**Kick-off: four-axis palletizing robot arm for bagging lines**

A state-owned cement company is tendering for robots that stack bags on pallets, work now done by hand. With other bagging plants we expect to build 200 a year.

The arm carries 200 kg, gripper included, with the load's centre up to 300 mm below the tool flange. The load always hangs level. Reach is 3,000 mm from the waist's axis. At 2,000 mm out, the flange must work from 400 to 2,100 mm above the floor. Conveyor and pallets stand all round, so the waist turns at least 150° each way. The three main axes need 75°/s and the flange 180°/s, for 500 cycles an hour, 4,000 hours a year.

The gripper fits ISO 9409-1-160-6-M10 and needs two 10 mm air lines and a signal lead. Supply is 400 V three-phase; the control cabinet is a separate project. ISO 10218-1 applies.

The halls exist already. Nothing may rise above 3,300 mm. The robot stands on a pad 2,100 mm square, on an old slab where no M24 anchor may be pulled by more than 5 kN. A forklift sets it down, so everything that stands on the slab weighs 2,500 kg at most. Cement dust settles on everything and is blown off with air.

The company's own fitters will repair it on site. The tender therefore asks for bearings and seals in catalogue sizes, and for wear parts that can be changed without taking the arm off its base.

Works cost should stay under €27,000 without the cabinet. We are a sand foundry with a machine shop. At this volume we can't pay for permanent dies, and final assembly has two fitters and one overhead crane.

# The design

**Keeping weight off the elbow**

Full reach decides the drives. The lower arm then leans 75° forward and the elbow is 1,230 × cos 15° = 1,188 mm ahead of the shoulder. If the load is kept level by rods, and the forearm keeps its angle while only the lower arm moves, the shoulder feels every mass beyond the elbow at 1.19 m. The payload alone asks 200 × 9.81 × 1.188 = 2.3 kN m. With the links I estimate 6.0 kN m.

The cost aim speaks for one servo on all three main axes. A 5.5 kW motor with 35 N m, on a 171:1 cycloidal reducer at 78% efficiency, gives 4.7 kN m. The reducer is rated 4.5, and that is my limit. The shoulder is 1.5 kN m short.

A larger drive would be a second type to buy and stock. A counterweight 0.4 m behind the shoulder, good for 1.9 kN m, would weigh 1,900 / (9.81 × 0.4) = 484 kg, some 440 more than springs for the same task. The robot would come to about 2,490 kg, and the forklift's limit would leave next to nothing for the weight's bracket. So I use two spring balancers between turret and lower arm. At full lean each pulls 3.1 kN at 0.304 m from the shoulder, together 1.9 kN m. The drive keeps 4.1.

That leaves no room for an elbow motor at the elbow. Motor and reducer weigh 88 kg and would add 1.0 kN m, less about 0.3 for the link they save. Worse, the 3.8 kN m that hold up the forearm would push back on the lower arm: 8.6 in all, against 4.5. Both drives therefore sit on the shoulder line, facing each other outside the turret's cheeks. The near one turns the lower arm. The far one turns a 500 mm crank in a slot of the arm's foot, and a drive link carries its motion to the forearm's tail. The elbow needs 250 × 9.81 × 1.404 = 3.4 kN m for payload and wrist, about 3.8 with the forearm.

For the same reason the forearm is cast in A356. I estimate 50 kg; in iron it would be some 80 kg heavier and cost the shoulder another 0.9 kN m.

**Level without a fifth motor**

A driven wrist pivot could keep the flange level, but it puts one more motor and reducer at the worst place. Instead a rear rod runs from the turret to a triangle on the elbow, and an upper rod from there to the wrist. In an emergency stop I allow 1 g fore and aft: 200 × 9.81 × 0.5 m plus 250 × 9.81 × 0.18 m gives 1.42 kN m on the wrist. The rear rod's lever is shortest, 127 mm, with the arm leaned fully back, so its pins see 11 kN.

The drive link is loaded harder. At the folded end of travel the crank stands only 25° from the link, and the peak torque of 11 kN m becomes 11 / (0.5 × sin 25°) = 52 kN. The link is bowed by 214 mm, and its section of 40 × 128 mm sees about 110 MPa. That needs ductile iron. Each 32008 taper bearing at its ends takes 26 kN.

**A waist that lets the cables through**

The leads could hang in a loop outside, but with 150° each way they would sweep the conveyor. I send them up the axis, so the waist motor stands beside it, 165 mm back, and drives a hollow 37:1 reducer through gears of 29 and 136 teeth: 173.5:1 in all. Twelve leads and tubes pass a 90 mm bore and twist over 0.92 m between two clamps. The reducer's own bearings take the overturning moment, which its maker has to confirm. A slewing ring would be a second large bearing and two more machined seats, which the cost aim doesn't allow.

For overturning in an emergency stop I allow 24 kN m, still to be measured. Anchored through its own foot, with four screws a side 770 mm apart, the base would pull each anchor with 24 / (0.77 × 4) = 7.8 kN. A floor plate 1,860 mm square spreads the anchors to 1,660 mm, and the pull falls to 3.6 kN.

**Shapes for a sand foundry**

Welded arms would need jigs and many hours of fitting; patterns suit 200 a year. Base, waist plate, turret and shoulder adapters are grey iron, where stiffness matters. Lower arm, crank, link, rods and triangle are ductile iron, because their load reverses. Patterns have 1° of draft. Seats get machining stock, and jigs place the threads. Shafts are turned from 42CrMo4, whose seal lands' hardening isn't specified yet. Window covers are laser-cut flat sheet, which needs no tooling.

The lower arm's foot is awkward: it is open at the back for the crank, yet carries the waist's twist when the arm is upright. A cross web 18 mm thick ties its cheeks to the front wall.

Servos, reducers, bearings, seals and buffers are bought. The balancer springs are ground, peened and preset by their maker. Seal lips at the greased pivots point outward, so fresh grease pushes old grease and dust out.

Every servo has a brake; the shoulder's holds 55 × 171 = 9.4 kN m, more than the load even without springs. Polyurethane buffers end the main movements, except where the forearm would reach the floor first. At the waist they meet a pin of soft steel, which bends in a full-speed crash and is then renewed.

**Two fitters and a crane**

The heavy groups come down from above. Base, reducer and waist plate go first, then the waist motor and the turret. The lower arm is lowered between the cheeks with the crank already in its foot, and the shoulder reducers slide in from the sides. The forearm hangs on two stub shafts, and the link is pinned at both ends. The wrist is built on the bench. Rods and triangle follow, then the balancers with the arm upright, and at last the harness and the covers. For service, the elbow's far stub has jacking threads and can be drawn to change its shim, and each balancer comes off at two pins, with a forked spacer holding its springs. Whether two fitters manage 200 a year has to be worked out.

**Held against the memo**

- Payload 200 kg: not shown yet. At full reach I estimate 4.1 kN m at the shoulder and 3.8 at the elbow against 4.5. The shoulder's margin is thin, so the links' masses have to be worked out, and above 1,500 rpm the motors' lasting torque falls, so the heat is to be tested.
- Load centre 300 mm below the flange: the rear rod, bowed by 96 mm, then sees about 110 MPa against a yield of 320; to be tested.
- Reach: met, by 1 mm. Arm and forearm may not open beyond 155°, so the sum is 250 + 1,188 + 1,383 + 180 = 3,001 mm. That is why forearm and upper rod measure 1,404 mm between pivots: with 1,390 the flange would stop 13 mm short, and the difference costs the elbow only 0.03 kN m.
- Flange from 400 to 2,100 mm at 2,000 mm out: met; it gets to about 2,340, and at 400 the forearm points 61° down of an allowed 100°.
- Waist: met, 165° each way.
- Speed: met, 85°/s and 200°/s; the waist motor then turns at 2,460 rpm of its 3,000.
- 500 cycles an hour: to be tested. Two 150° turns take about 4.3 s of the 7.2. Both at full load and reach, they ask 11 × √(1.5 / 7.2) = 5.0 kN m of the waist's lasting 4.5, so the real cycle has to be worked out first.
- 4,000 hours a year: missed until the lower arm's foot is thickened; reducer and bearing lives have to be worked out, the rest tested. The springs should bear ten million full strokes, or five years at one a cycle, and count as wear parts.
- Height: met. Holding the forearm to 15° above level keeps the top at 2,911 mm, or 2,958 on the buffer.
- Pad: met, 1,860 mm square.
- Anchors: 3.6 kN over a side and 4.8 kN at a corner by estimate, with the robot's own weight left out; to be tested with the anchors tightened, which pulls too.
- Mass: 2,046 kg by estimate with the plate; to be weighed, since the castings may add up to 280 kg. That leaves 174 for the thicker foot, whose mass has to be worked out.
- Gripper face, air, signal and 400 V: met, by six M10 on 160 mm, two 10 mm tubes, an M12 socket and 400 V servos.
- Dust: missed at the balancers, whose open vents need filters and whose rods need wipers. The rest is to be tested.
- ISO 10218-1: brakes and stops are provided; the assessment is still to be done.
- Site repair: missed at the waist and at the crank's bearing. Bearings and shaft seals are catalogue sizes, but the waist's 700 mm dust seal lies above the standard range, and a maker has to confirm it. Pivots, balancers and motors come off with the arm on its base. But the brakes go with the motors, so one pin must lock the lower arm to the turret and another the forearm to the lower arm; their sizes have to be worked out. But turret and arm must be lifted for the waist's reducer and seals, and for a bent stop pin, and the arm hangs free on a crane while the crank's bearing is changed, as both shoulder reducers come out. The waist ring must be split and take a jointed seal of catalogue profile; both have to be worked out. For the reducer, its inner seal and the stop pin, which can't leave its seat under the waist plate, I ask the buyer whether turret and arm may be lifted, and for the crank's bearing the arm.
- Cost: not costed; to be done before release. One servo type for three axes, one reducer type for two, no slewing ring and sand patterns serve it.

The weakest spot is the lower arm's foot. I estimate 250 MPa there at the waist's peak torque, against a yield of about 320, and it should be strain-gauged first. Each start and stop of the waist reverses that stress, and this iron lastingly bears only some 220 MPa, less at notches. A full-speed crash on the stop pin brings 70 kN × 0.314 m = 22 kN m, twice the peak torque, and takes the foot past its yield. Cheeks and web must be thickened; by how much has to be worked out, and it costs mass.

**A foot still too weak**

The model that follows doesn't yet have the thicker foot, the locking pins, the changes at the waist, or the balancers' filters and wipers. All four hold up its release.

design.py (build123d, millimetres) builds the pieces and their assembly, and ends with product, the parts list, where each made piece names the folder of its shop programs. Its other words: bodies: what moves as one, the first standing still; joins: how the copies of a body hold; joints: a tree, each at 0 in the pose drawn; loops: pins that close a linkage; couples: gears, screws, belts and cables; springs: their two ends; cables: drawn only; order: each copy with the way it comes from, and how far; show: about six seconds of the product at work; stands: false if it is held, hung or bolted down; mounted: what a wall, door or bench holds; yearly: how many are made in a year; spec: the ratings, loads, sizes and flows of such a product; drives: what moves each axis; tools: tool points with their payload. Part 1 of 5:

FILE: design.py
"""Four-axis palletizing robot, 3000 mm reach, 200 kg payload.

The links are drawn in side view: X ahead (or along the link), Y up, Z along the pivots, toward the side of the levelling rods.
Z = 0 is the parting of their moulds. A link's body takes the stock that its pattern carries on the machined faces.
"""
import math
from collections import defaultdict
from contextlib import contextmanager
from functools import cache

from build123d import *


# ---- Axes and linkage
WAIST_TURN = 5  # the base stands turned by this against the arm
SHOULDER = (250, 965)  # ahead of the waist, above the floor
ARM, FOREARM, TAIL = 1230, 1404, 500  # between pivots
TAIL_ANGLE = 175  # the tail against the forearm
ARM_ANGLE, FOREARM_ANGLE = 89, 2  # above level, as drawn
REAR_PIVOT, FRONT_PIVOT = (-275, 130), (300, 300)  # the levelling rods' pins, from the arm's pivots
FLANGE_AHEAD = 180  # of the wrist pivot

# ---- Shop sizes
DRAFT = 1
SLOPE = math.tan(math.radians(DRAFT))
PITCH = {3: 0.5, 4: 0.7, 5: 0.8, 6: 1, 8: 1.25, 10: 1.5, 12: 1.75, 16: 2, 20: 2.5}
TAP_DRILL = {3: 2.5, 4: 3.3, 5: 4.2, 6: 5, 8: 6.8, 10: 8.5, 12: 10.2, 16: 14, 20: 17.5}
CLEAR = {3: 3.4, 4: 4.5, 5: 5.5, 6: 6.6, 8: 9, 10: 11, 12: 13.5, 16: 17.5, 20: 22}
COUNTERBORE = {6: 11, 8: 15, 10: 18, 12: 20, 16: 26}
JIG_HOLE = 9  # the holes by which a casting is screwed to the machine's table
PLAY, PRESS, TIGHT = 0.04, 0.06, 0.025  # on the diameter of a pilot or slip fit, a pressed shaft, a bearing's journal (m5); the bores are H7
CARRIER_DOWEL, DOWEL_SLOT_DEPTH = (10, 24), 13  # it clocks a reducer's carrier on its link
DOWEL_FLOAT = 1  # a dowel beside a pilot or another dowel has an oblong hole, which takes up this much error in their distance
ZERO_PIN = 8  # the reamed holes that a gauge pin lines up when an axis is zeroed
PORT_THREAD, DRAIN_PLUG, DRAIN_UNION = 10, (8, 1), (10, 1)  # the grease ports' threads
LEAD = 0.8  # lead-in chamfers
COVER_T = 3
EYE = "eye"


def polar(r, angle, about=(0, 0)):
    return about[0] + r * math.cos(math.radians(angle)), about[1] + r * math.sin(math.radians(angle))


def ring(count, r, start=0, about=(0, 0)):
    return [polar(r, start + 360 * k / count, about) for k in range(count)]


def corners(x, y, about=(0, 0)):
    return [(about[0] + a * x, about[1] + b * y) for a, b in ((1, 1), (-1, 1), (-1, -1), (1, -1))]


def shifted(points, by):
    return [(x + by[0], y + by[1]) for x, y in points]


# ---- Floor plate and base
PLATE_SIDE, PLATE_T, PLATE_CORNER = 1860, 25, 40
ANCHOR_D, ANCHORS = 28, corners(830, 830) + corners(830, 310) + corners(310, 830)
FOOT_SIDE, FOOT_T = 880, 48
FOOT_BOLTS = corners(385, 385) + corners(385, 235) + corners(235, 385)
FOOT_PAD_FROM, FOOT_PAD_TO, FOOT_PAD_TOP = 195, 428, 58  # the raised corners, from the centre lines
FOOT_SPOT_D, FOOT_SEAT = 40, 56  # spot faces
FOOT_DOWEL_D, FOOT_DOWEL_L, FOOT_OBLONG_DEPTH, FOOT_DOWELS = 20, 50, 28, [(400, 310), (-400, -310)]
DRUM_R, DRUM_WALL, BASE_H = 403, 16, 285
BASE_MOUTH_R, BASE_RIM_T, BASE_SPIGOT_H, BASE_SPIGOT_D = 352, 32, 6, 739.8
DECK_UNDER, DECK_TOP, DECK_SEAT, DECK_SEAT_R = 72, 94, 100, 215
DECK_WAY, DECK_WAY_AT = (120, 130), 305  # the four cable ways
DECK_BOSS, DECK_BOSS_UNDER = (160, 196), 57  # the ring under the reducer's screws
RIB_T, RIB_UNDER, RIB_ANGLES = 12, 12, [a + b for a in (0, 90, 180, 270) for b in (30, 60)]
DECK_DRAIN_AT, DECK_EARTH_AT, DECK_CLAMP_AT = (44, 44), (-112, 310), (0, 295)
DECK_JIG = ring(4, 300, 18) + ring(4, 300, 43)
PAD_W, PAD_TOP, PAD_R = 208, 216, 412
BASE_COVER, BASE_WINDOW, BASE_WINDOW_Z = (202, 160), (150, 104), 134
BASE_COVER_SCREWS = corners(90, 68)
RING_R, RING_BORE_R, RING_T = 425, 370, 40
RING_SCREWS = ring(36, 388, 5)

# ---- Waist drive
WAIST_CASE_R, WAIST_FLANGE_Z = 235, 205  # the flange's top, above the output face
WAIST_CASE_SCREWS, WAIST_CARRIER_SCREWS = ring(16, 260, 11.25), ring(12, 178, 15)
WAIST_RECESS_D, WAIST_DOWEL = 200, (178, 0)
WAIST_PILOT_R = (WAIST_RECESS_D - PLAY) / 2
WAIST_SEAT = PLATE_T + DECK_SEAT + WAIST_FLANGE_Z  # underside of the waist plate
WAIST_PLATE_R, WAIST_PLATE_H, SKIRT_R, SKIRT_H = 372, 60, 350, 25
WAIST_WEB_Z, WAIST_WEB_TOP, WAIST_GROOVE = 38, 56, (290, 334)
WAIST_MOTOR_Z, WAIST_PARTING, WAIST_JIG = 72, 50, ring(6, 305, 30)
MODULE, PINION_TEETH, GEAR_TEETH = 2, 29, 136
GEAR_CENTRES = MODULE * (PINION_TEETH + GEAR_TEETH) / 2
BACKLASH = 0.1
WAIST_MOTOR_AT, WAIST_FILL_AT, WAIST_EARTH_AT = (0, GEAR_CENTRES), (150, -110), (150, -20)
GEAR_Z, GEAR_W, GEAR_BORE, GEAR_SCREWS = 12, 22, 120, ring(6, 74)
PINION_W, PINION_L, PINION_HUB_D = 26, 58, 52
TUBE_D, TUBE_BORE, TUBE_SEAT_D, TUBE_LAND = 102, 90, 100, 30
TUBE_L = WAIST_FLANGE_Z + WAIST_PLATE_H + DECK_SEAT - DECK_UNDER + 4
TUBE_SEAL, SKIRT_SEAL = (TUBE_SEAT_D, 120, 12), (2 * SKIRT_R, 2 * RING_BORE_R, 18)
WASHER_D, WASHER_T, LARGE_WASHER_D, LARGE_WASHER_T = 46, 5, 58, 10
# Two equal clamps grip the harness, one on the deck and one on posts that turn with the waist. The 0.92 m between them twist by 180 degrees a metre.
BRACKET, BRACKET_CENTRE, BRACKET_SCREWS, CLAMP_D, CLAMP_UNDER, CLAMP_COLLAR = (172, 130), (0, -11), [(74, 0), (-74, 0)], 84, 10, 4
POST_H, POST_FLATS, POST_THREAD, POST_STUD, POST_RELIEF = 280, 19, 17, 9.5, 2
LOOP_CLIP_AT, SPACER_H = (-34, -66), 45  # on the turning bracket; the shoulder's loop starts here
# The harness in the clamps: each lead's diameter and place
BUNDLE = {"shoulder power": (14, -19, -16), "flange power": (10, 0, -16), "elbow power": (14, 19, -16),
          "shoulder encoder": (7, -28, 0), "flange encoder": (7, -18, 0), "air 1": (10, -7, 0), "air 2": (10, 7, 0), "tool": (7, 18, 0), "elbow encoder": (7, 28, 0),
          "waist encoder": (7, -15, 16), "waist power": (14, 0, 16), "earth": (7, 15, 16)}

# ---- Turret; heights above its underside
TURRET_Z = WAIST_SEAT + WAIST_PLATE_H
J2 = (SHOULDER[0], SHOULDER[1] - TURRET_Z)
TURRET_R, TURRET_FLANGE_T, TURRET_SEAT_R = 368, 30, 322
TURRET_BOLTS, TURRET_DOWELS = ring(10, 345, 18), ring(2, 345, 108)
TURRET_DOWEL_D, TURRET_DOWEL_DEPTH, TURRET_SPOT_D, TURRET_BOLT_SEAT = 16, 20, 28, 28  # the bolts bear on spot faces
FLANGE_NOTCH = (115, 322, 80)  # ahead, to the side, width
TURRET_DRUM_R, TURRET_WALL, TURRET_HALF, TURRET_GAP = 287, 16, 190, 157
TURRET_FRONT, TURRET_NOSE, LIP_Z = 312, 525, 472
CHEEK_R, CHEEK_FACE, CHEEK_RECESS_R, CHEEK_SEAT, CHEEK_SEAT_R, CHEEK_WEB = 243, 240, 222, 216, 207, 180
ANCHOR = (J2[0], J2[1] + 305)  # the balancers' lower pins
CLEVIS_R, CLEVIS_EAR, CLEVIS_GAP, CLEVIS_SCREWS = 32, 16, 40, ring(2, 23, 90)
CLEVIS_FLANGE_D, CLEVIS_FLANGE_T = 58, 5
TURRET_BACK = 235  # over this edge the waist's motor comes out
LUG = (J2[0] + REAR_PIVOT[0], J2[1] + REAR_PIVOT[1])
SIDE_PAD, SIDE_PAD_Z, SIDE_PAD_FACE, SIDE_WINDOW = (296, 200), 125, 292, (226, 126)
SIDE_RELIEF, SIDE_PAD_T = (262, 184, 16, (0, 117)), 22  # each pad is cored out from inside (width, height, corner, middle) to this even wall
SIDE_COVER, SIDE_COVER_SCREWS = (288, 184), corners(131, 78)
FRONT_COVER, FRONT_COVER_Z, FRONT_WINDOW = (280, 226), 161, (216, 170)
FRONT_COVER_SCREWS = corners(125, 100) + [(125, 0), (-125, 0), (0, 100), (0, -100)]
NOSE_ROOT, NOSE_UNDER, NOSE_PANEL = (305, 80), 432, (250, 375, 5)  # the root: height, radius; the sunk panel under the nose: width, top, and its depth and the front cover's
NAME_PLATE, NAME_PLATE_DROP = (130, 122, 1.5), 26
GROMMET_AT, GROMMET_D, GROMMET_LEADS = (-25, 475), 70, {"power": -8, "encoder": 12}  # the hole passes a motor's plug

# ---- Shoulder reducers and their adapters
OUTPUT_FACE = 95  # the carriers' faces, from the middle
CASE_D, CASE_FLANGE_D, CASE_PILOT_D, CARRIER_D = 340, 410, 330, 290
CASE_SCREWS = [polar(188, a + b) for a in (0, 180) for b in (15, 45, 60, 75, 105, 120, 135, 165)]
CARRIER_SCREWS, SHOULDER_DOWEL, CARRIER_PILOT_D, CARRIER_PILOT_H = ring(12, 122, 15), (122, 0), 200, 5
ADAPTER_R, ADAPTER_T, ADAPTER_DOME_R, ADAPTER_DOME, ADAPTER_H, ADAPTER_SINK, ADAPTER_RECESS = 204, 16, 160, 28, 42, 6, 7
ADAPTER_FILL_AT, ADAPTER_DRAIN_AT = ring(2, 126, 90)

# ---- Servos: frame, length, flange, pilot, screw circle, screw, shaft, its length and key; inside: stator, the rotor's rim, the brake's room, bearing; rear cover, power socket
MAIN_MOTOR = dict(side=176, long=186, flange=18, pilot=114.3, circle=200, screw=12, shaft=35, out=60, key=(10, 8, 40), stator=(166, 128), rim=9, brake=150, bearing=(40, 80, 18), cover=(130, 42), socket=32)
WRIST_MOTOR = dict(side=130, long=150, flange=12, pilot=110, circle=145, screw=8, shaft=22, out=45, key=(8, 7, 32), stator=(120, 84), rim=7, brake=108, bearing=(25, 52, 15), cover=(96, 36), socket=22)
MOTOR_PILOT_H, ENCODER_SOCKET, SOCKET_BASE, SOCKET_THREAD = 3, 17, 4, 12
WINDING_HEAD, ROTOR_WEB = 8, 10  # a coil on each tooth, and twenty magnets on the rim of a wheel
PLUG_SIZES = {32: ("Large plug", 1.5), 22: ("Medium plug", 1.5), 17: ("Small plug", 1)}  # name and pitch by thread; no power plug fits an encoder's socket

# ---- Taper roller bearings: bore, outside, width, inner ring, outer ring, rollers (diameter, count, lean), raceway angle, apex
BEARINGS = {32008: (40, 68, 19, 19, 14.5, 6.6, 22, 12.36, 13.86, -114.3),
            30210: (50, 90, 21.75, 20, 17, 9.4, 20, 14.12, 16, -128),
            30214: (70, 125, 26.25, 24, 21, 12.9, 20, 14.14, 16, -179.9)}

FLOATING_BEARING, FLOATING_RACES, FLOATING_ROLLERS = (70, 125, 24), (83.5, 113.5), (16, 15)  # NU 214: bore, outside, width; raceways; count and length

# ---- Pivots; bores are (diameter, depth) from the cap's side
# A seal lies on the shoulder at its bore's end. Its lip points outward, so that fresh grease drives the old out under it.
EYE_R, EYE_W = 52, 60
EYE_BORE = [(68, 46), (65, 51.5), (62, 58.5), (56, EYE_W)]
CAP_D, CAP_T, CAP_SPIGOT, CAP_SCREWS = 90, 10, 13, ring(4, 39, 45)
PIN_FLANGE_D, PIN_FLANGE_T, PIN_PILOT_D, PIN_PILOT_L, PIN_SCREWS, PIN_GAP = 100, 14, 50, 24, ring(4, 40, 45), 3
ROD_BEARING, PIVOT_BEARING, ELBOW_BEARING = 32008, 30210, 30214
ROD_SEAL, PIVOT_SEAL, ELBOW_SEAL, ELBOW_COVER = (50, 62, 7), (60, 80, 8), (90, 130, 12), (110, 8)
ROD_SLEEVE_L, TRIANGLE_SLEEVE_L, AXLE_THREAD = 4, 40, 23
NUTS = {ROD_BEARING: (35, 50, 11), PIVOT_BEARING: (45, 62, 12)}  # self-locking slotted nuts: thread, outside, width; their sockets enter the bores
NUT_PITCH, NUT_RELIEF, NUT_SLOT = 1.5, 3, 5
CAP_RING, DOME_RING, RING_DEPTH = (65, 1.5), (86, 2), 4  # O-rings, and their depth under the cap's face
CAP_RECESS, DOME_ROOM = 4, 30  # how far the caps are hollow above that face
DOME_FLANGE_D, DOME_FLANGE_T, DOME_D, DOME_H, DOME_SPIGOT, DOME_SCREWS = 134, 12, 86, 38, 15, ring(6, 56, 90)
SHIM_T, LINK_SHIM, LARGE_SHIM = 0.5, (55, 68), (70, 90)  # picked at assembly, they set the bearings' preload; cap or stub comes off by hand for it
STUB_FLANGE_D, STUB_FLANGE_T, STUB_D, STUB_L, STUB_SCREWS, STUB_JACKS = 140, 16, 90, 62 - SHIM_T, ring(6, 58), ring(2, 58, 30)
ELBOW_BORE = [(130, 12), (125, 41.25), (110, 55.5), (102, 57)]
ELBOW_GREASE = (225, 44.5)  # angle and depth of the ears' nipples, which feed behind the bearings
REAR_ROD_Z, UPPER_ROD_Z = 272, 119  # the rods' middle planes
FORK_FACE, LINK_EYE_HALF, LINK_HUB_R = 112, 28, 44
LINK_HUB_HALF = FORK_FACE - EYE_W - PIN_GAP

# ---- Lower arm; its front is -Y
ARM_HALF, ARM_WALL, ARM_FRONT = 133, 13, 132
ARM_FOOT_R, ARM_FOOT_HALF, ARM_RIM = 235, 150, 15
SLOT = (-103, 50)  # room for the crank
ARM_WEB, ARM_WEB_EDGE = (222, 240), -50  # the cross web that ties the foot's cheeks to the front wall: from and to along the arm, and its free edge
BACK_OPENING_END, BACK_OPENING_HALF, BACK_RIM_UNDER = 500, 103, 83  # the crank's fork dips into this opening, which has a thick rim
KEYHOLE, KEYHOLE_SHOULDER = (70, 216, 28, (20, 48)), 20  # the window in the foot's front: width, height, corner, middle; under its shoulders it is as wide as the slot
FLANK_OPENING = (52, 32, 15, (868, -70))
STUB_SEAT, STUB_SEAT_R = 78, 88
ARM_HUB_R, ARM_HUB_FACE, ARM_GAP = 78, 142, 100
CROTCH = ((938, -ARM_FRONT), (1098, -41))
BALANCER_PIN, BALANCER_Z, BALANCER_PIN_SEAT = (972, -35), 206, (36, 42)
PIN_THREAD = 18
ARM_COVER, ARM_COVER_AT, ARM_WINDOW, ARM_COVER_SCREWS = (172, 232), 673, (112, 172), corners(71, 102)
FORK_COVER, FORK_WINDOW, FORK_COVER_SCREWS = (124, 100), (66, 56), corners(47, 38)
ARM_JIG = [(330, -60), (330, 60), (820, -60), (820, 20)]
ARM_ZERO, ARM_ZERO_DEPTH = (250, -52), 8  # in the near flank; it lies behind the turret's hole when the arm stands upright

# ---- Crank
CRANK_R, CRANK_PLATE, CRANK_PARTING, CRANK_BOSS_R = 150, (-92, -54), -73, 85
CRANK_BORE = [ELBOW_BORE[0], (FLOATING_BEARING[1] - TIGHT, 38.5), (110, 140)]  # the bearing is pressed in: the seat is N7
CRANK_BOSS_FACE = STUB_SEAT - STUB_L - FLOATING_BEARING[2] + CRANK_BORE[1][1]
FORK_DEPTH = 135  # from the pin to the fork's root
CRANK_JIG = corners(35, 55, (225, 0))
CRANK_ZERO = (275, 0)  # it lies behind the hole in the turret's far wall when the forearm is level

# ---- Rods, link and triangle
BAR_HALF, BAR_DEPTH, REAR_BOW = 17, 46, 96
REAR_COLLARS, UPPER_COLLARS = [(205, 72), (1040, 64)], [(190, 0), (FOREARM - 215, 0)]
LINK_HALF, LINK_BACK, LINK_FRONT, LINK_HOLE, LINK_HOLE_D = 20, 278, 150, (915, 122), 34
LINK_JIG = [(150, 85), (480, 215), (770, 215), (1090, 88)]
TRIANGLE_Z, TRIANGLE_HALF, TRIANGLE_BAR, TRIANGLE_GUSSET = 195, 22, 56, 125
TRIANGLE_HUB_R, TRIANGLE_HUB = 80, (161, 265)
TRIANGLE_BORE = [(90, 89), (86, 94.5), (80, 102.5), (70, 104)]
REAR_BOSS = (160, REAR_ROD_Z - EYE_W / 2 - PIN_GAP - PIN_FLANGE_T)
APEX_BOSS = (UPPER_ROD_Z + EYE_W / 2 + PIN_GAP + PIN_FLANGE_T, 234)
APEX_COVER_T, APEX_SCREWS = 10, ring(3, 41)
TRIANGLE_JIG = [(-150, 178), (170, 272), (170, 165), (-150, 72)]

# ---- Forearm
TAIL_PIN = polar(TAIL, TAIL_ANGLE)
FORE_HUB_HALF, FORE_HALF, FORE_WALL, FORE_EAR_R, FORE_EAR_FACE, FORE_GAP, NOSE_R = 92, 77, 11, 85, 95, 38, 58
NOSE_FACE, NOSE_RELIEF = 80, (51, 22)  # the relief leaves a seat that the boring head finishes in one pass
FORE_TOP, FORE_BEND = 170, (978, 150, 36)  # the bend: where, its top and its underside
FORE_WINDOWS, FORE_WINDOW, FORE_ROOT = (590, 850), (150, 76), (75, -30)  # the open windows; where the underside starts
FORE_COVER, FORE_COVER_SCREWS, FORE_COVERS_AT = (190, 112), corners(83, 47) + [(0, 47), (0, -47)], (255, 245)  # along the underside, from its root and from its bend
FORE_JIG = [(-250, 110), (160, 130), (700, 95), (1150, 55)]

# ---- Wrist
WRIST_HALF, WRIST_WALL, WRIST_FRONT, WRIST_UNDER, WRIST_FLOOR = 131, 16, 350, -92, 22
WRIST_EAR_R, WRIST_EAR_FACE, WRIST_GAP = 68, 133, 85
WRIST_BORE = [(90, 38.5), (80, 46.5), (70, WRIST_EAR_FACE - WRIST_GAP)]
WRIST_FURROWS = [(284, (8, 333), (-79, -55, -32), 16, 3), (80, (0, 0), (-62, -10, 42), 11, 2.5)]  # they set off the near wall's rim and its ear: radius, centre, angles, width, depth
HORN = (14, UPPER_ROD_Z - EYE_W / 2 - PIN_GAP - PIN_FLANGE_T)
WRIST_ADAPTER_D, WRIST_ADAPTER_T, WRIST_SPIGOT_D, WRIST_SPIGOT_H = 222, 24, 176, 8
WRIST_SPIGOT_PLAY = 0.2  # in the housing only: motor and reducer are both centred on the adapter
WRIST_CASE_D, WRIST_CASE_PILOT_D, WRIST_REDUCER_L = 182, 180, 62
# Grease goes in above the reducer, at the back of the adapter's rim, and out under it, through the tool flange
WRIST_PORT_Z, WRIST_FILL, WRIST_DRAIN, WRIST_DRAIN_R = 15, 90, 45, 33
WRIST_SCREWS, WRIST_CARRIER_SCREWS, WRIST_DOWEL = ring(16, 101, 11.25), ring(8, 63, 22.5), (-63, 0)
TOOL_ZERO_R, TOOL_ZERO_PIN = 116, 6  # ahead of the flange's axis: through the flange and into the housing's underside
TOOL_D, TOOL_T, TOOL_SPIGOT = 245, 22, (80, 4)
TOOL_PILOT, TOOL_SCREWS, TOOL_DOWEL = (100, 8), ring(6, 80, 30), (80, 0)  # ISO 9409-1-160-6-M10
WRIST_JIG = [(110, -58), (285, -58), (290, 40)]
MANIFOLD_AT, MANIFOLD, MANIFOLD_SCREWS, TOOL_SOCKET_AT = (275, 5), (64, 28, 22), [(-26, 0), (26, 0)], (170, 25)  # on the far wall

# ---- Cycloidal reducers, heights above the output face: flange (diameter, from, to), pilot (diameter, top), the carrier's top, the recess in its face, its bore, its bolts and dowel, its O-ring
WAIST_REDUCER = dict(ratio=37, carrier=410, case=2 * WAIST_CASE_R, flange=(570, 175, WAIST_FLANGE_Z), pilot=(2 * WAIST_CASE_R, 215), top=194, recess=WAIST_RECESS_D, bore=138,
                     bolts=WAIST_CARRIER_SCREWS, bolt=16, dowel=WAIST_DOWEL, seat=175, screws=WAIST_CASE_SCREWS, screw=12, o_ring=392)
SHOULDER_REDUCER = dict(ratio=171, carrier=CARRIER_D, case=CASE_D, flange=(CASE_FLANGE_D, CHEEK_SEAT - OUTPUT_FACE, CHEEK_FACE - OUTPUT_FACE), pilot=(CASE_PILOT_D, 151), top=140,
                        recess=CARRIER_PILOT_D, bore=56, bolts=CARRIER_SCREWS, bolt=16, dowel=SHOULDER_DOWEL, seat=116, screws=CASE_SCREWS, screw=12, o_ring=270)
WRIST_REDUCER = dict(ratio=81, carrier=152, case=WRIST_CASE_D, flange=(WRIST_ADAPTER_D, 44, WRIST_REDUCER_L), pilot=(WRIST_CASE_PILOT_D, 67), top=64, recess=TOOL_SPIGOT[0], bore=38,
                     bolts=WRIST_CARRIER_SCREWS, bolt=10, dowel=WRIST_DOWEL, seat=None, screws=WRIST_SCREWS, screw=8, o_ring=88)

# ---- Balancers
BARREL_D, BARREL_BORE, BARREL_L = 127, 117, 510
END_T, HEAD_SPIGOT, GLAND_THREAD, GLAND_THREAD_L, GLAND_HUB_D = 8, 3, (120, 2), 14, 54
BAL_EYE_R, BAL_EYE_W, BAL_NECK, BAL_NECK_W, BAL_PIN_D = 36, 36, 56, 42, 30
EYE_BUSH, ROD_BUSH = (BAL_PIN_D, 38, 30), (40, 44, 40)
GLAND_HUB_L = ROD_BUSH[2] - END_T - GLAND_THREAD_L
ROD_D, STUD_THREAD, STUD_L, STUD_HOLE = 40, (20, 1.5), 23, 25.5
PISTON_T, PISTON_L, PISTON_GAP, PISTON_SPIGOT, GUIDE_BAND = 10, 42, 2, 6, (5.6, 1.5)  # the band: width, thickness
SPANNER_D, SPANNER_HOLES, BARREL_FILL_AT = 6, ring(2, 46), (0, 46)
GUIDE_D, GUIDE_BORE, GUIDE_L, GUIDE_FLANGE = 74, 42, 170, (90, 3)  # the sleeve that keeps the inner spring straight; the spring stands on its flange
# Wire, outside, coils, free length, height of the seat. The springs are wound against each other, of valve-spring wire (VDSiCr), ground, shot-peened and preset.
# From upright to full reach (284 mm) they go from 340 to 800 MPa and from 350 to 800; peened, this wire bears a range of about 500 for ten million strokes.
SPRINGS = {"Outer spring": (9, 114, 14.5, 690, 0), "Inner spring": (7, 90, 18.5, 700, GUIDE_FLANGE[1])}
ANCHOR_REACH = Vector(BALANCER_PIN).rotate(Axis.Z, ARM_ANGLE) - Vector(ANCHOR) + Vector(J2)  # from the lower pin to the upper
BARREL_TOP = BAL_NECK + END_T  # these three: along the balancer, from its upper pin
SPRING_TOP, SPRING_FOOT = BARREL_TOP + HEAD_SPIGOT + PISTON_GAP + PISTON_T, BARREL_TOP + BARREL_L - GLAND_THREAD_L
ROD_L = ANCHOR_REACH.length - BAL_NECK - (SPRING_TOP - PISTON_T + PISTON_L)

# ---- Hard stops, a little beyond the controller's limits; a seat is (place, the way it looks, z)
BUFFER_D, BUFFER_H, BUFFER_STUD, BUFFER_THREAD, SEAT_D = 40, 20, 12, 14, 46
# The waist's: a steel dog under the waist plate meets a pin of soft steel on the deck. At full speed, load and reach (3.3 kJ) the pin bends by 27 degrees under
# 70 kN at most, and is then renewed; it is seen through the base's side window, and its seat goes right through, so that it can be driven out.
STOP_R, STOP_ANGLE = 314, 60  # the pin's; the dog stands opposite when the waist is at zero
STOP_PIN_D, STOP_PIN_L, STOP_PIN_PRESS, STOP_PIN_AT, STOP_BOSS_R, STOP_BOSS = 50, 272, 0.03, polar(STOP_R, STOP_ANGLE), 62, (8, 112)
DOG_T, DOG_FOOT, DOG_HORN, DOG_BUFFER, DOG_SCREWS, DOG_SCREW_SEAT = 40, (150, 25), (44, 75), 54, (-55, 55), 38  # widths, and depths under the plate
WAIST_ZERO_Z, DOG_ZERO_DEPTH = 265, 12  # the gauge pin goes through the base's drum into the dog
CRANK_STOP = ((-95, 405), 90, CRANK_PARTING)  # on a bracket of the turret's far wall; the crank meets it with the forearm 17 degrees above level
REACH_STOPS = [((497, 454), 123.5, z) for z in (100, -100)]  # in the turret, under the arm's front
LEAN_STOP, LEAN_ANGLE = ((284, 311), 180, 72), 131.5  # in the turret; at that angle the lug on the arm's foot meets it
STRETCH_STOPS = [((1047, 52), 68, z) for z in (70, -70)]  # on the arm's back, under the forearm's tail
FOLD_STOP = ((460, 130), 90, 0)  # on the arm's back, under the drive link's eye

# ---- Seats of the harness's clips and earth leads in the arm and the forearm
ARM_EARTH, ARM_CLIP = ((725, 56), -90, -25), ((625, 70), -90, -4)
FORE_EARTH, FORE_CLIP = ((375, 138), -90, -20), ((290, 138), -90, -4)
FOOT_CLIP_AT, FOOT_CLIP_WAY = polar(149, 136), 40  # on the near wall of the crank's slot; it holds the harness clear of the crank's boss
CLIP_D, CLIP_EYE, CLIP_FOOT = 28, (24, 16.5), 2  # the eye: beside the screw, above the seat
HARNESS_Z, HARNESS_R = ARM_CLIP[2] + CLIP_EYE[0], 8.6  # six leads lie on this circle
TERMINAL_T, TERMINAL_END = 1, (16, 0, 20)

# ---- Connector plate and battery board
CONNECTOR_T = 6
# MIL-DTL-5015 box receptacles MS3102, shells 40 and 28: place, cut-out, rear barrel, coupling thread, flange, screw square, screw
INLETS = {"power": ((38, 14), 61, 58.7, 63.5, 69.9, 55.6, 4), "signal": ((-38, 18), 43, 41.3, 44.45, 50.8, 39.7, 3)}
INLET_FLANGE_T, INLET_BEHIND, INLET_HOLES = 4, 14, {4: 4.4, 3: 3.7}
AIR_INLETS, DRAIN_OUTLET, UNION_D, UNION_L = [(14, -36), (-18, -36)], (-50, -33), 20, (18, 14)  # the unions' lengths: behind the plate's face, before it
EARTH_AT, TOOTHED_T = (58, -36), 0.7
BOARD, BOARD_T, BOARD_CORNER, BOARD_PLUG = (110, 70), 1.6, 3, (40, 0)
CELL_HOLDERS, HOLDER_PEGS = [(12, 12), (12, -12)], [(-2.75, -6), (-49.25, 6)]
BOARD_HOLE, BOARD_SCREWS, STANDOFF_H = 3.2, corners(49, 29), 8


# ================================================================ Drawing aids

def contour(*nodes):
    """A closed outline, counter-clockwise. (x, y, r) is a corner rounded by r; (x, y, r, EYE) wraps the circle about that point."""
    centres = [Vector(n[0], n[1]) for n in nodes]
    radii = [n[2] if len(n) > 3 else 0 for n in nodes]
    runs = []
    for k, a in enumerate(centres):
        b, ra, rb = centres[(k + 1) % len(nodes)], radii[k], radii[(k + 1) % len(nodes)]
        way = (b - a).normalized().rotate(Axis.Z, math.degrees(math.asin((ra - rb) / (b - a).length)))
        out = Vector(way.Y, -way.X)
        runs.append([a + out * ra, b + out * rb, way])
    for k, node in enumerate(nodes):
        if len(node) == 3:
            back = node[2] * math.tan(math.radians(runs[k - 1][2].get_angle(runs[k][2])) / 2)
            runs[k - 1][1] -= runs[k - 1][2] * back
            runs[k][0] += runs[k][2] * back
    with BuildSketch() as sketch:
        with BuildLine():
            for before, run in zip(runs[-1:] + runs, runs):
                if (run[0] - before[1]).length > 1e-6:
                    TangentArc(before[1], run[0], tangent=before[2])
                Line(run[0], run[1])
        make_face()
    return sketch.sketch


def box_outline(width, height, r, at=(0, 0)):
    return contour(*[(x, y, r) for x, y in corners(width / 2, height / 2, at)])


def slab(outline, half, edge=0):
    """An outline raised to both sides of the parting, with draft and rounded edges."""
    with BuildPart() as part:
        extrude(outline, amount=half, taper=DRAFT)
        if edge:
            fillet(part.faces().sort_by(Axis.Z)[-1].edges(), edge)
        mirror(about=Plane.XY)
    return part.part


def prism(outline, low, high, plane=Plane.XY):
    with BuildPart() as part:
        with BuildSketch(plane.offset(low)):
            add(outline)
        extrude(amount=high - low)
    return part.part


def turned(*profile):
    """The solid that a half section of (radius, z) sweeps about Z."""
    with BuildPart() as part:
        with BuildSketch(Plane.XZ):
            add(contour(*profile))
        revolve(axis=Axis.Z)
    return part.part


def boss(r, low, high, parting=0):
    """A round boss along Z that has its full radius at the parting."""
    widest = [(r, parting)] if low < parting < high else []
    return turned((0, low), (r - SLOPE * abs(low - parting), low), *widest, (r - SLOPE * abs(high - parting), high), (0, high))


def shaft(*steps, start=0):
    """Steps of (diameter, length) up from start."""
    profile, z = [(0, start)], start
    for d, length in steps:
        profile += [(d / 2, z), (d / 2, z + length)]
        z += length
    return turned(*profile, (0, z))


def bore(steps):
    """The room of a stepped bore of (diameter, depth) under z = 0, with a lead-in at its mouth."""
    r = steps[0][0] / 2
    profile, z = [(0, 0), (r + LEAD, 0)], -LEAD
    for d, depth in steps:
        profile += [(d / 2, z), (d / 2, -depth)]
        z = -depth
    return turned(*(profile + [(0, z)])[::-1])


@cache
def tapped(d, depth, through=False):
    """The room of a tapped hole under z = 0; a blind one is drilled three pitches deeper."""
    if through:
        return shaft((d, depth), start=-depth)
    return shaft((TAP_DRILL[d], 3 * PITCH[d]), (d, depth), start=-depth - 3 * PITCH[d])


def port(d, pitch, depth):
    """The room of a grease port under z = 0: a short thread, and its drill's hole right through."""
    return shaft((d - pitch, depth - PORT_THREAD), (d, PORT_THREAD), start=-depth)


def oblong(d, at):
    """The outline of a dowel's oblong hole; it points to the piece's axis."""
    with BuildSketch() as sketch:
        with Locations(at):
            SlotCenterToCenter(2 * DOWEL_FLOAT, d + PLAY, rotation=math.degrees(math.atan2(at[1], at[0])))
    return sketch.sketch


def dowel_slot(at):
    """The room of a carrier's dowel in its link, under z = 0."""
    return prism(oblong(CARRIER_DOWEL[0], at), -DOWEL_SLOT_DEPTH, 0)


def facing(at, angle, z):
    """The place of a seat in a link's side view; its X points along the pivots."""
    return Location(Plane(origin=(*at, z), x_dir=(0, 0, 1), z_dir=(*polar(1, angle), 0)))


def face(z, side=1):
    """The plane of a face at height z that looks to +Z or, mirrored, to -Z."""
    return Plane(origin=(0, 0, side * z), x_dir=(1, 0, 0), z_dir=(0, 0, side))


def on(z, points, side=1):
    """Places at points of the face at z; side tells the way that the face looks."""
    return [Location(Plane(origin=(x, y, z), x_dir=(1, 0, 0), z_dir=(0, 0, side))) for x, y in points]


def cut(room, places):
    """Takes the room out of the part that is being built, at each place."""
    with Locations(*places):
        add(room, mode=Mode.SUBTRACT)


def rod(d, low, high):
    return shaft((d, high - low), start=low)


def rims(part, *spots):
    """The round edges of a turned part at these (diameter, z)."""
    return [e for e in part.edges().filter_by(GeomType.CIRCLE) for d, z in spots
            if abs(2 * e.radius - d) < 0.005 and (e.arc_center - Vector(0, 0, z)).length < 0.01]


def tube(outside, inside, low, high):
    return turned((inside / 2, low), (outside / 2, low), (outside / 2, high), (inside / 2, high))

# ================================================================ Base and waist

def make_floor_plate():
    with BuildPart() as plate:
        with BuildSketch():
            RectangleRounded(PLATE_SIDE, PLATE_SIDE, PLATE_CORNER)
        extrude(amount=PLATE_T)
        with Locations(*ANCHORS):
            Hole(ANCHOR_D / 2)
        with Locations(*FOOT_DOWELS):
            Hole(FOOT_DOWEL_D / 2)
        cut(tapped(20, PLATE_T, True), on(PLATE_T, FOOT_BOLTS))
    return plate.part


def pad_plane(angle):
    """The face of one of the base's four pads, at its window; it leans back by the draft."""
    return Plane(Rot(0, 0, angle) * Pos(0, -PAD_R + SLOPE * (BASE_WINDOW_Z - FOOT_T), BASE_WINDOW_Z) * Rot(90 - DRAFT, 0, 0))


def base_body(stock=0):
    with BuildPart() as body:
        with BuildSketch():
            RectangleRounded(FOOT_SIDE, FOOT_SIDE, 12)
        extrude(amount=FOOT_T, taper=DRAFT)
        fillet(body.faces().sort_by(Axis.Z)[-1].edges(), 4)
        if stock:
            extrude(body.faces().sort_by(Axis.Z)[0], amount=stock, taper=DRAFT)
        top = BASE_H + (BASE_SPIGOT_H + stock if stock else 0)
        add(turned((0, FOOT_T), (DRUM_R, FOOT_T), (DRUM_R - SLOPE * (top - FOOT_T), top), (0, top)))
        with BuildPart(mode=Mode.PRIVATE) as pads:
            with BuildSketch(Plane.XY.offset(FOOT_T)):
                RectangleRounded(PAD_W, 2 * PAD_R, 8)
            extrude(amount=PAD_TOP - FOOT_T, taper=DRAFT)
        with PolarLocations(0, 2, angular_range=180):
            add(pads.part)
        fillet(body.edges(Select.NEW), 4)
        with BuildPart(mode=Mode.PRIVATE) as corner:
            with BuildSketch(Plane.XY.offset(FOOT_T)):
                add(contour((FOOT_PAD_TO, FOOT_PAD_FROM, 20), (FOOT_PAD_TO, FOOT_PAD_TO, 12), (FOOT_PAD_FROM, FOOT_PAD_TO, 20), (FOOT_PAD_FROM, FOOT_PAD_FROM)))
            extrude(amount=FOOT_PAD_TOP - FOOT_T, taper=10)
            fillet(corner.faces().sort_by(Axis.Z)[-1].edges(), 3)
        with PolarLocations(0, 4):
            add(corner.part)
    return body.part


def base_room(stock=0):
    """The core: the rooms above and under the ribbed deck, the ways between them and the windows."""
    inner, under_rim = DRUM_R - DRUM_WALL - 2, BASE_H - BASE_RIM_T
    with BuildPart() as room:
        add(turned((0, DECK_SEAT + stock), (DECK_SEAT_R, DECK_SEAT + stock), (DECK_SEAT_R, DECK_TOP), (inner, DECK_TOP, 10), (inner, under_rim, 10),
                   (BASE_MOUTH_R, under_rim), (BASE_MOUTH_R, BASE_H + 40), (0, BASE_H + 40)))
        add(turned((0, -30), (inner, -30), (inner, DECK_UNDER, 10), (0, DECK_UNDER)))
        add(rod(2 * WAIST_PILOT_R + 2 * stock, DECK_SEAT, DECK_SEAT + stock + CARRIER_PILOT_H), mode=Mode.SUBTRACT)
        add(rod(TUBE_SEAT_D - 2 * stock, 0, BASE_H))
        add(tube(2 * DECK_BOSS[1], 2 * DECK_BOSS[0], DECK_BOSS_UNDER, DECK_UNDER + 1), mode=Mode.SUBTRACT)
        rib = contour((DECK_BOSS[0] + 4, DECK_BOSS_UNDER + 2), (DECK_BOSS[1] + 20, RIB_UNDER, 20), (DRUM_R, RIB_UNDER), (DRUM_R, DECK_UNDER + 1), (DECK_BOSS[0] + 4, DECK_UNDER + 1))
        cut(prism(rib, -RIB_T / 2, RIB_T / 2, Plane.XZ), [Rot(0, 0, angle) for angle in RIB_ANGLES])
        for angle in (0, 90, 180, 270):
            add(prism(box_outline(*DECK_WAY, 20, (0, DECK_WAY_AT)), 0, BASE_H / 2, Plane(Rot(0, 0, angle))))
            add(prism(box_outline(*BASE_WINDOW, 15), -45, 0, pad_plane(angle)))
        # the stop pin's boss, which runs into the drum's wall
        lobe = contour((STOP_R, 0, STOP_BOSS_R, EYE), (DRUM_R, -STOP_BOSS_R / 2), (DRUM_R, STOP_BOSS_R / 2))
        add(prism(lobe, *STOP_BOSS, Plane(Rot(0, 0, STOP_ANGLE))), mode=Mode.SUBTRACT)
        with Locations(STOP_PIN_AT):
            add(rod(STOP_PIN_D - 2 * stock, 0, BASE_H / 2))
    return room.part


WAIST_ZERO = facing(polar(DRUM_R - SLOPE * (WAIST_ZERO_Z - ZERO_PIN - FOOT_T), STOP_ANGLE + 180), STOP_ANGLE + 180, WAIST_ZERO_Z)


def make_base():
    with BuildPart() as base:
        add(base_body())
        add(rod(BASE_SPIGOT_D, BASE_H, BASE_H + BASE_SPIGOT_H))
        add(base_room(), mode=Mode.SUBTRACT)
        chamfer(rims(base, (BASE_SPIGOT_D, BASE_H + BASE_SPIGOT_H), (2 * WAIST_PILOT_R, DECK_SEAT + CARRIER_PILOT_H), (TUBE_SEAT_D, DECK_SEAT + CARRIER_PILOT_H)), LEAD)
        with Locations(*on(FOOT_PAD_TOP, FOOT_BOLTS)):
            CounterBoreHole(CLEAR[20] / 2, FOOT_SPOT_D / 2, FOOT_PAD_TOP - FOOT_SEAT, FOOT_PAD_TOP)
        cut(rod(FOOT_DOWEL_D, 0, FOOT_PAD_TOP), FOOT_DOWELS)
        extrude(oblong(FOOT_DOWEL_D, FOOT_DOWELS[1]), amount=FOOT_OBLONG_DEPTH, mode=Mode.SUBTRACT)
        cut(rod(JIG_HOLE, 0, DECK_SEAT), DECK_JIG)
        cut(tapped(8, 18), on(BASE_H, RING_SCREWS))
        cut(tapped(16, 28), on(DECK_SEAT, WAIST_CARRIER_SCREWS))
        cut(port(*DRAIN_UNION, DECK_SEAT + CARRIER_PILOT_H - DECK_UNDER), on(DECK_UNDER, [DECK_DRAIN_AT], -1))
        cut(dowel_slot(WAIST_DOWEL), [(0, 0, DECK_SEAT)])
        cut(tapped(6, 10), on(DECK_TOP, [DECK_EARTH_AT, *shifted(BRACKET_SCREWS, DECK_CLAMP_AT)]))
        cut(tapped(6, 12), [pad_plane(a).location * Pos(p) for a in (0, 90, 180, 270) for p in BASE_COVER_SCREWS])
        cut(rod(ZERO_PIN, BASE_MOUTH_R - DRUM_R, 0), [WAIST_ZERO])
    return base.part


def make_waist_ring():
    with BuildPart() as part:
        with BuildSketch():
            Circle(RING_R)
        extrude(amount=RING_T)
        cut(bore([(2 * RING_BORE_R, RING_T)]), [(0, 0, RING_T)])
        with Locations(*on(RING_T, RING_SCREWS)):
            CounterBoreHole(CLEAR[8] / 2, COUNTERBORE[8] / 2, 5)
    return part.part


def motor_screws(motor, about=(0, 0)):
    return ring(4, motor["circle"] / 2, 45, about)


DOG_PLACE = Location(Plane(origin=polar(STOP_R, STOP_ANGLE + 180), x_dir=polar(1, STOP_ANGLE + 270), z_dir=polar(1, STOP_ANGLE + 180))) * Pos(0, 0, -DOG_T / 2)  # under the waist plate
DOG_HOLES = [polar(along, STOP_ANGLE + 270, polar(STOP_R, STOP_ANGLE + 180)) for along in (0, *DOG_SCREWS)]  # the dowel's and the screws', in the plate


def waist_plate_body(stock=0):
    """ but for its rim. The mould parts at the height of the web."""
    top, low = WAIST_PLATE_H + stock, SKIRT_H - stock
    lean = 2 * SLOPE * WAIST_WEB_Z
    with BuildPart() as body:
        add(turned((0, WAIST_WEB_Z), (WAIST_CASE_R - stock - lean * bool(stock), WAIST_WEB_Z), (WAIST_CASE_R - stock, -stock),
                   (WAIST_GROOVE[0], -stock), (WAIST_GROOVE[0] + lean, WAIST_WEB_Z, 9), (WAIST_GROOVE[1] - lean, WAIST_WEB_Z, 9), (WAIST_GROOVE[1], -stock),
                   (SKIRT_R + stock, -stock), (SKIRT_R + stock + lean * bool(stock), low), (WAIST_PLATE_R - SLOPE * (WAIST_PARTING - low), low), (WAIST_PLATE_R, WAIST_PARTING),
                   (WAIST_PLATE_R - SLOPE * (top - WAIST_PARTING), top), (TURRET_SEAT_R + stock, top), (TURRET_SEAT_R - 4, WAIST_WEB_TOP), (0, WAIST_WEB_TOP)))
        with BuildSketch(Plane.XY.offset(WAIST_WEB_TOP)):
            with Locations(WAIST_MOTOR_AT):
                RectangleRounded(MAIN_MOTOR["side"] + 4, MAIN_MOTOR["side"] + 4, 24)
        extrude(amount=WAIST_MOTOR_Z + stock - WAIST_WEB_TOP, taper=2 * DRAFT)
        # the groove is filled where the stop dog is screwed on
        with BuildSketch(Plane(Rot(0, 0, STOP_ANGLE + 180)).offset(-stock)):
            with Locations((STOP_R - 15, 0)):
                Rectangle(DOG_T + 40, DOG_FOOT[0] + 10)
            Circle(WAIST_GROOVE[1] + 6, mode=Mode.INTERSECT)
        extrude(amount=WAIST_WEB_Z + stock + 4, taper=-2 * DRAFT)
    return body.part


def make_waist_plate():
    first, second = turret_holes(TURRET_DOWELS)
    with BuildPart() as plate:
        add(waist_plate_body())
        chamfer(rims(plate, (2 * SKIRT_R, 0), (2 * WAIST_CASE_R, 0)), LEAD)
        cut(bore([(TUBE_SEAL[1], WAIST_WEB_TOP - WAIST_WEB_Z)]), [(0, 0, WAIST_WEB_TOP)])
        cut(bore([(MAIN_MOTOR["pilot"], WAIST_MOTOR_Z - WAIST_WEB_Z)]), [(*WAIST_MOTOR_AT, WAIST_MOTOR_Z)])
        cut(tapped(12, 22), on(WAIST_MOTOR_Z, motor_screws(MAIN_MOTOR, WAIST_MOTOR_AT)))
        with Locations(*on(WAIST_WEB_TOP, WAIST_CASE_SCREWS)):
            CounterBoreHole(CLEAR[12] / 2, COUNTERBORE[12] / 2, 11)
        cut(tapped(16, 26), on(WAIST_PLATE_H, turret_holes(TURRET_BOLTS)))
        cut(rod(TURRET_DOWEL_D, -TURRET_DOWEL_DEPTH, 0), on(WAIST_PLATE_H, [first]))
        add(prism(oblong(TURRET_DOWEL_D, second), WAIST_PLATE_H - TURRET_DOWEL_DEPTH, WAIST_PLATE_H), mode=Mode.SUBTRACT)
        cut(tapped(6, 10), on(WAIST_WEB_TOP, [WAIST_EARTH_AT]))
        cut(tapped(8, POST_STUD + 2), on(WAIST_WEB_TOP, BRACKET_SCREWS))
        cut(rod(FOOT_DOWEL_D, 0, FOOT_DOWEL_L / 2), DOG_HOLES[:1])
        with Locations(*on(WAIST_PLATE_H, DOG_HOLES[1:])):
            CounterBoreHole(CLEAR[16] / 2, COUNTERBORE[16] / 2, WAIST_PLATE_H - DOG_SCREW_SEAT)
        cut(rod(JIG_HOLE, 0, WAIST_PLATE_H), WAIST_JIG)
        cut(tapped(6, WAIST_WEB_TOP - WAIST_WEB_Z, True), on(WAIST_WEB_TOP, [WAIST_FILL_AT]))
    return plate.part


def dog_seat(x, depth, angle):
    """A place on the dog's edge."""
    return facing((x, -depth), angle, DOG_T / 2)


DOG_BUFFERS = [dog_seat(side * DOG_HORN[0] / 2, DOG_BUFFER, 90 - 90 * side) for side in (1, -1)]
DOG_ZERO = Pos(0, PLATE_T + WAIST_ZERO_Z - WAIST_SEAT, DOG_T)


def make_stop_dog():
    """Its foot lies against the waist plate at y = 0; Z points away from the waist's axis"""
    (foot, thick), (horn, deep) = DOG_FOOT, DOG_HORN
    half = [(horn / 2, -deep, 3), (horn / 2, -thick, 8), (foot / 2, -thick, 5), (foot / 2, 0, 3)]
    with BuildPart() as dog:
        extrude(contour(*half, *[(-x, y, r) for x, y, r in reversed(half)]), amount=DOG_T)
        cut(tapped(16, thick, True), [dog_seat(x, 0, 90) for x in DOG_SCREWS])
        cut(rod(FOOT_DOWEL_D, -FOOT_DOWEL_L / 2 - 1, 0), [dog_seat(0, 0, 90)])
        cut(tapped(8, BUFFER_THREAD), DOG_BUFFERS)
        cut(rod(ZERO_PIN, -DOG_ZERO_DEPTH, 0), [DOG_ZERO])
    return dog.part


def turret_holes(points):
    """Points of the turret's flange (ahead, to the side) as the waist plate sees them."""
    return [(-side, -ahead) for ahead, side in points]


# ================================================================ Turret

FLAT = Plane(origin=(0, 0, 0), x_dir=(1, 0, 0), z_dir=(0, 1, 0))  # a level plane of a piece in side view
AHEAD = Plane(origin=(0, 0, 0), x_dir=(0, 0, -1), z_dir=(1, 0, 0))  # its front view
TURRET_FRONT_SEAT = Plane(AHEAD.location * Pos(0, FRONT_COVER_Z, TURRET_FRONT - NOSE_PANEL[2]))
CLEVIS_FACE = BALANCER_Z + CLEVIS_GAP / 2 + CLEVIS_EAR
TURRET_STOPS = [facing(*stop) for stop in (*REACH_STOPS, LEAN_STOP)]
SADDLE_FACE = CHEEK_FACE - 3
TURRET_ZEROS = on(SADDLE_FACE, [(J2[0] - ARM_ZERO[1], J2[1] + ARM_ZERO[0])]) + on(-TURRET_HALF, [polar(CRANK_ZERO[0], TAIL_ANGLE, J2)], -1)

def turret_body(stock=0):
    with BuildPart() as side:
        # cheek, with the recess for the reducer's flange
        floor, lean = CHEEK_SEAT - 4, 2 * SLOPE * (CHEEK_FACE - CHEEK_SEAT)
        with Locations(J2):
            add(turned((0, 0), (CHEEK_R + 3, 0), (CHEEK_R + 3 - SLOPE * CHEEK_FACE, CHEEK_FACE, 7), (CHEEK_RECESS_R + lean, CHEEK_FACE, 5), (CHEEK_RECESS_R, floor, 4),
                       (CHEEK_SEAT_R + 2, floor), (CHEEK_SEAT_R + 2 - (4 + stock) / 2, CHEEK_SEAT + stock), (0, CHEEK_SEAT + stock)))
        # balancer clevis on its saddle; the turret stands on its flat top while the flange is milled
        x, y = ANCHOR
        extrude(contour((x - 95, y - 82), (x + 95, y - 82), (x + 52, y - 40, 12), (x - 52, y - 40, 12)), amount=SADDLE_FACE, taper=DRAFT)
        extrude(contour((x - 44, y - 60), (x + 44, y - 60), (x + 38, y + CLEVIS_R + 2, 12), (x - 38, y + CLEVIS_R + 2, 12)), amount=CLEVIS_FACE + stock, taper=DRAFT)
        extrude(box_outline(SIDE_PAD[0] + 10, SIDE_PAD[1] + 10, 14, (0, SIDE_PAD_Z)), amount=SIDE_PAD_FACE, taper=DRAFT)
    with BuildPart() as body:
        add(slab(contour((-150, 20, 20), (TURRET_FRONT, -20, 20), (TURRET_FRONT, *NOSE_ROOT), (TURRET_NOSE, NOSE_UNDER, 70), (TURRET_NOSE, 542, 18), (440, 545), (300, 720, 30), (20, 650, 30),
                         (-70, 610, 30), (-150, 370, 200)), TURRET_HALF, 10))
        with Locations(FLAT.location):
            add(turned((0, -stock), (TURRET_R, -stock), (TURRET_R, TURRET_FLANGE_T, 4), (TURRET_DRUM_R, TURRET_FLANGE_T, 14), (TURRET_DRUM_R, 290, 130), (150, 420), (0, 420)))
        add(side.part)
        add(mirror(side.part, about=Plane.XY, mode=Mode.PRIVATE))
        # lug of the rear levelling rod
        extrude(contour((LUG[0] - 50, LUG[1] - 130), (LUG[0] + 120, LUG[1] - 60), (*LUG, EYE_R + 1, EYE)), amount=TURRET_HALF + 8, taper=DRAFT)
        with Locations(LUG):
            add(boss(EYE_R + 3, TURRET_HALF - 20, REAR_BOSS[1] + stock))
        split(bisect_by=FLAT.offset(-stock))
        ahead, out, wide = FLANGE_NOTCH
        add(prism(contour((ahead - wide / 2 - 2, -out - 40), (ahead + wide / 2 + 2, -out - 40), (ahead + wide / 2, -out), (ahead - wide / 2, -out)), -10, TURRET_FLANGE_T + 2, FLAT), mode=Mode.SUBTRACT)
    return body.part


def nose_panel():
    """The room of the shallow arch that runs on from the front cover's recess."""
    (root, r), (wide, top, deep) = NOSE_ROOT, NOSE_PANEL
    with BuildPart() as room:
        add(prism(contour((TURRET_NOSE, FRONT_COVER_Z), (TURRET_NOSE, NOSE_UNDER + deep + 1), (TURRET_FRONT - deep, root + 3, r + deep), (TURRET_FRONT - deep, FRONT_COVER_Z)), -wide, wide))
        add(prism(contour((-wide / 2, FRONT_COVER_Z + 100), (wide / 2, FRONT_COVER_Z + 100), (wide / 2, top, 50), (-wide / 2, top, 50)), 0, TURRET_NOSE, AHEAD), mode=Mode.INTERSECT)
    return room.part


def turret_room(stock=0):
    """The core: the tub between the cheeks, the drum's inside and the windows."""
    inner, front = TURRET_DRUM_R - TURRET_WALL, TURRET_FRONT - TURRET_WALL - 6
    with BuildPart() as room:
        add(prism(contour((-200, -60), (front, -60), (front, 316, 90), (TURRET_NOSE - 24, 444, 30), (TURRET_NOSE - 24, LIP_Z), (TURRET_NOSE + 50, LIP_Z), (TURRET_NOSE + 50, 960),
                          (-330, 960), (-330, TURRET_BACK), (-200, TURRET_BACK)), -TURRET_GAP, TURRET_GAP))
        with Locations(FLAT.location):
            add(turned((0, -60), (TURRET_SEAT_R, -60), (TURRET_SEAT_R, 4), (inner, 4), (inner, 283, 112), (TURRET_GAP - 10, 398), (0, 398)))
        with Locations(J2):
            add(turned((0, -CHEEK_WEB), (CHEEK_RECESS_R - 10, -CHEEK_WEB, 8), (CHEEK_RECESS_R - 10, CHEEK_WEB, 8), (0, CHEEK_WEB)))
            add(rod(CASE_D - 2 * stock, -CHEEK_FACE - 20, CHEEK_FACE + 20))
        for side in (1, -1):
            with Locations((ANCHOR[0], ANCHOR[1] + 10, side * BALANCER_Z)):
                Box(170, 100, CLEVIS_GAP)
            with Locations((ANCHOR[0], ANCHOR[1] + 10, side * (BALANCER_Z - CLEVIS_GAP / 2 - CLEVIS_EAR - 10))):
                Box(170, 100, 20)
        add(prism(box_outline(*SIDE_WINDOW, 20, (0, SIDE_PAD_Z)), -SIDE_PAD_FACE - 25, SIDE_PAD_FACE + 25))
        add(slab(box_outline(*SIDE_RELIEF), SIDE_PAD_FACE - SIDE_PAD_T, 8))
        add(prism(box_outline(*FRONT_WINDOW, 20), -40, 0, TURRET_FRONT_SEAT))
        add(prism(box_outline(FRONT_COVER[0] + 6, FRONT_COVER[1] + 6, 12), 0, 30, TURRET_FRONT_SEAT))
        add(nose_panel())
        with Locations(*TURRET_STOPS):
            add(rod(SEAT_D, 0, BUFFER_H))
            add(rod(SEAT_D, -45, 0), mode=Mode.SUBTRACT)
        # the bracket of the crank's stop, with its gusset down to the drum
        (x, y), _, z = CRANK_STOP
        add(prism(contour((-z - 25, y - 40, 10), (inner - 20, y - 140), (inner - 20, y), (-z - 25, y, 4)), x - 30, x + 30, AHEAD), mode=Mode.SUBTRACT)
    return room.part


def on_flange(points, z):
    return [FLAT.location * Pos(ahead, -side, z) for ahead, side in points]


def make_turret():
    with BuildPart() as turret:
        add(turret_body())
        add(turret_room(), mode=Mode.SUBTRACT)
        for side in (1, -1):
            cut(bore([(CASE_D, 2)]), on(side * CHEEK_SEAT, [J2], side))
            cut(tapped(12, CHEEK_SEAT - CHEEK_WEB, True), on(side * CHEEK_SEAT, shifted(CASE_SCREWS, J2), side))
            cut(bore([(BAL_PIN_D, CLEVIS_GAP + 2 * CLEVIS_EAR)]), on(side * CLEVIS_FACE, [ANCHOR], side))
            cut(tapped(6, CLEVIS_EAR, True), on(side * CLEVIS_FACE, shifted(CLEVIS_SCREWS, ANCHOR), side))
            cut(tapped(6, 12), on(side * SIDE_PAD_FACE, shifted(SIDE_COVER_SCREWS, (0, SIDE_PAD_Z)), side))
        cut(bore([(PIN_PILOT_D, PIN_PILOT_L + 2)]), on(REAR_BOSS[1], [LUG]))
        cut(tapped(8, 22), on(REAR_BOSS[1], shifted(PIN_SCREWS, LUG)))
        cut(rod(GROMMET_D, -TURRET_HALF, TURRET_HALF), [GROMMET_AT])
        with Locations(*on_flange(TURRET_BOLTS, TURRET_FLANGE_T)):
            CounterBoreHole(CLEAR[16] / 2, TURRET_SPOT_D / 2, TURRET_FLANGE_T - TURRET_BOLT_SEAT, TURRET_FLANGE_T)
        cut(rod(TURRET_DOWEL_D, 0, TURRET_FLANGE_T), on_flange(TURRET_DOWELS, 0))
        cut(tapped(6, 10), [TURRET_FRONT_SEAT.location * Pos(p) for p in FRONT_COVER_SCREWS])
        cut(tapped(8, BUFFER_THREAD), TURRET_STOPS + [facing(*CRANK_STOP)])
        cut(rod(ZERO_PIN, TURRET_GAP - SADDLE_FACE, 0), TURRET_ZEROS)
    return turret.part


def adapter_body(stock=0):
    """The mould parts at the top of the flange."""
    top, room = ADAPTER_T + stock, CASE_PILOT_D / 2 - stock
    with BuildPart() as body:
        add(turned((0, 10), (CASE_PILOT_D / 2 - 15, 10), (CASE_PILOT_D / 2 - 12 + stock, ADAPTER_RECESS - stock), (room - SLOPE * ADAPTER_RECESS * bool(stock), ADAPTER_RECESS - stock), (room, -stock), (ADAPTER_R - SLOPE * top, -stock),
                   *[(ADAPTER_R, ADAPTER_T)] * bool(stock), (ADAPTER_R - SLOPE * stock, top), (ADAPTER_DOME_R + 2, top), (ADAPTER_DOME_R + 2, ADAPTER_T + 4), (ADAPTER_DOME_R, ADAPTER_DOME, 4), (0, ADAPTER_DOME)))
        with BuildSketch(Plane.XY.offset(ADAPTER_DOME)):
            RectangleRounded(MAIN_MOTOR["side"] + 6, MAIN_MOTOR["side"] + 6, 14)
        extrude(amount=ADAPTER_H + stock - ADAPTER_DOME, taper=2 * DRAFT)
    return body.part


def make_shoulder_adapter():
    with BuildPart() as adapter:
        add(adapter_body())
        chamfer(rims(adapter, (CASE_PILOT_D, 0)), LEAD)
        cut(bore([(MAIN_MOTOR["pilot"], ADAPTER_H)]), [(0, 0, ADAPTER_H)])
        cut(tapped(12, 20), on(ADAPTER_H, motor_screws(MAIN_MOTOR)))
        with Locations(*on(ADAPTER_T, CASE_SCREWS)):
            CounterBoreHole(CLEAR[12] / 2, COUNTERBORE[12] / 2, ADAPTER_SINK)
        cut(port(6, PITCH[6], ADAPTER_DOME), on(ADAPTER_DOME, [ADAPTER_FILL_AT]))
        cut(port(*DRAIN_PLUG, ADAPTER_DOME), on(ADAPTER_DOME, [ADAPTER_DRAIN_AT]))
    return adapter.part


# ================================================================ Lower arm and crank

ARM_SEAT = Plane(origin=(ARM_COVER_AT, 5 - ARM_FRONT, 0), x_dir=(0, 0, -1), z_dir=(0, -1, 0))
CROTCH_WAY = (Vector(CROTCH[1]) - Vector(CROTCH[0])).normalized()
FORK_SEAT = Plane(origin=(Vector(CROTCH[0]) + Vector(CROTCH[1])) / 2 - CROTCH_WAY * 25, x_dir=(0, 0, -1), z_dir=(CROTCH_WAY.Y, -CROTCH_WAY.X, 0)).offset(-COVER_T)
ARM_STOPS, ARM_HARNESS = [facing(*stop) for stop in (*STRETCH_STOPS, FOLD_STOP)], [facing(*ARM_EARTH), facing(*ARM_CLIP)]
FOOT_CLIP = on(SLOT[1], [FOOT_CLIP_AT], -1)[0] * Rot(0, 0, 90 - FOOT_CLIP_WAY)
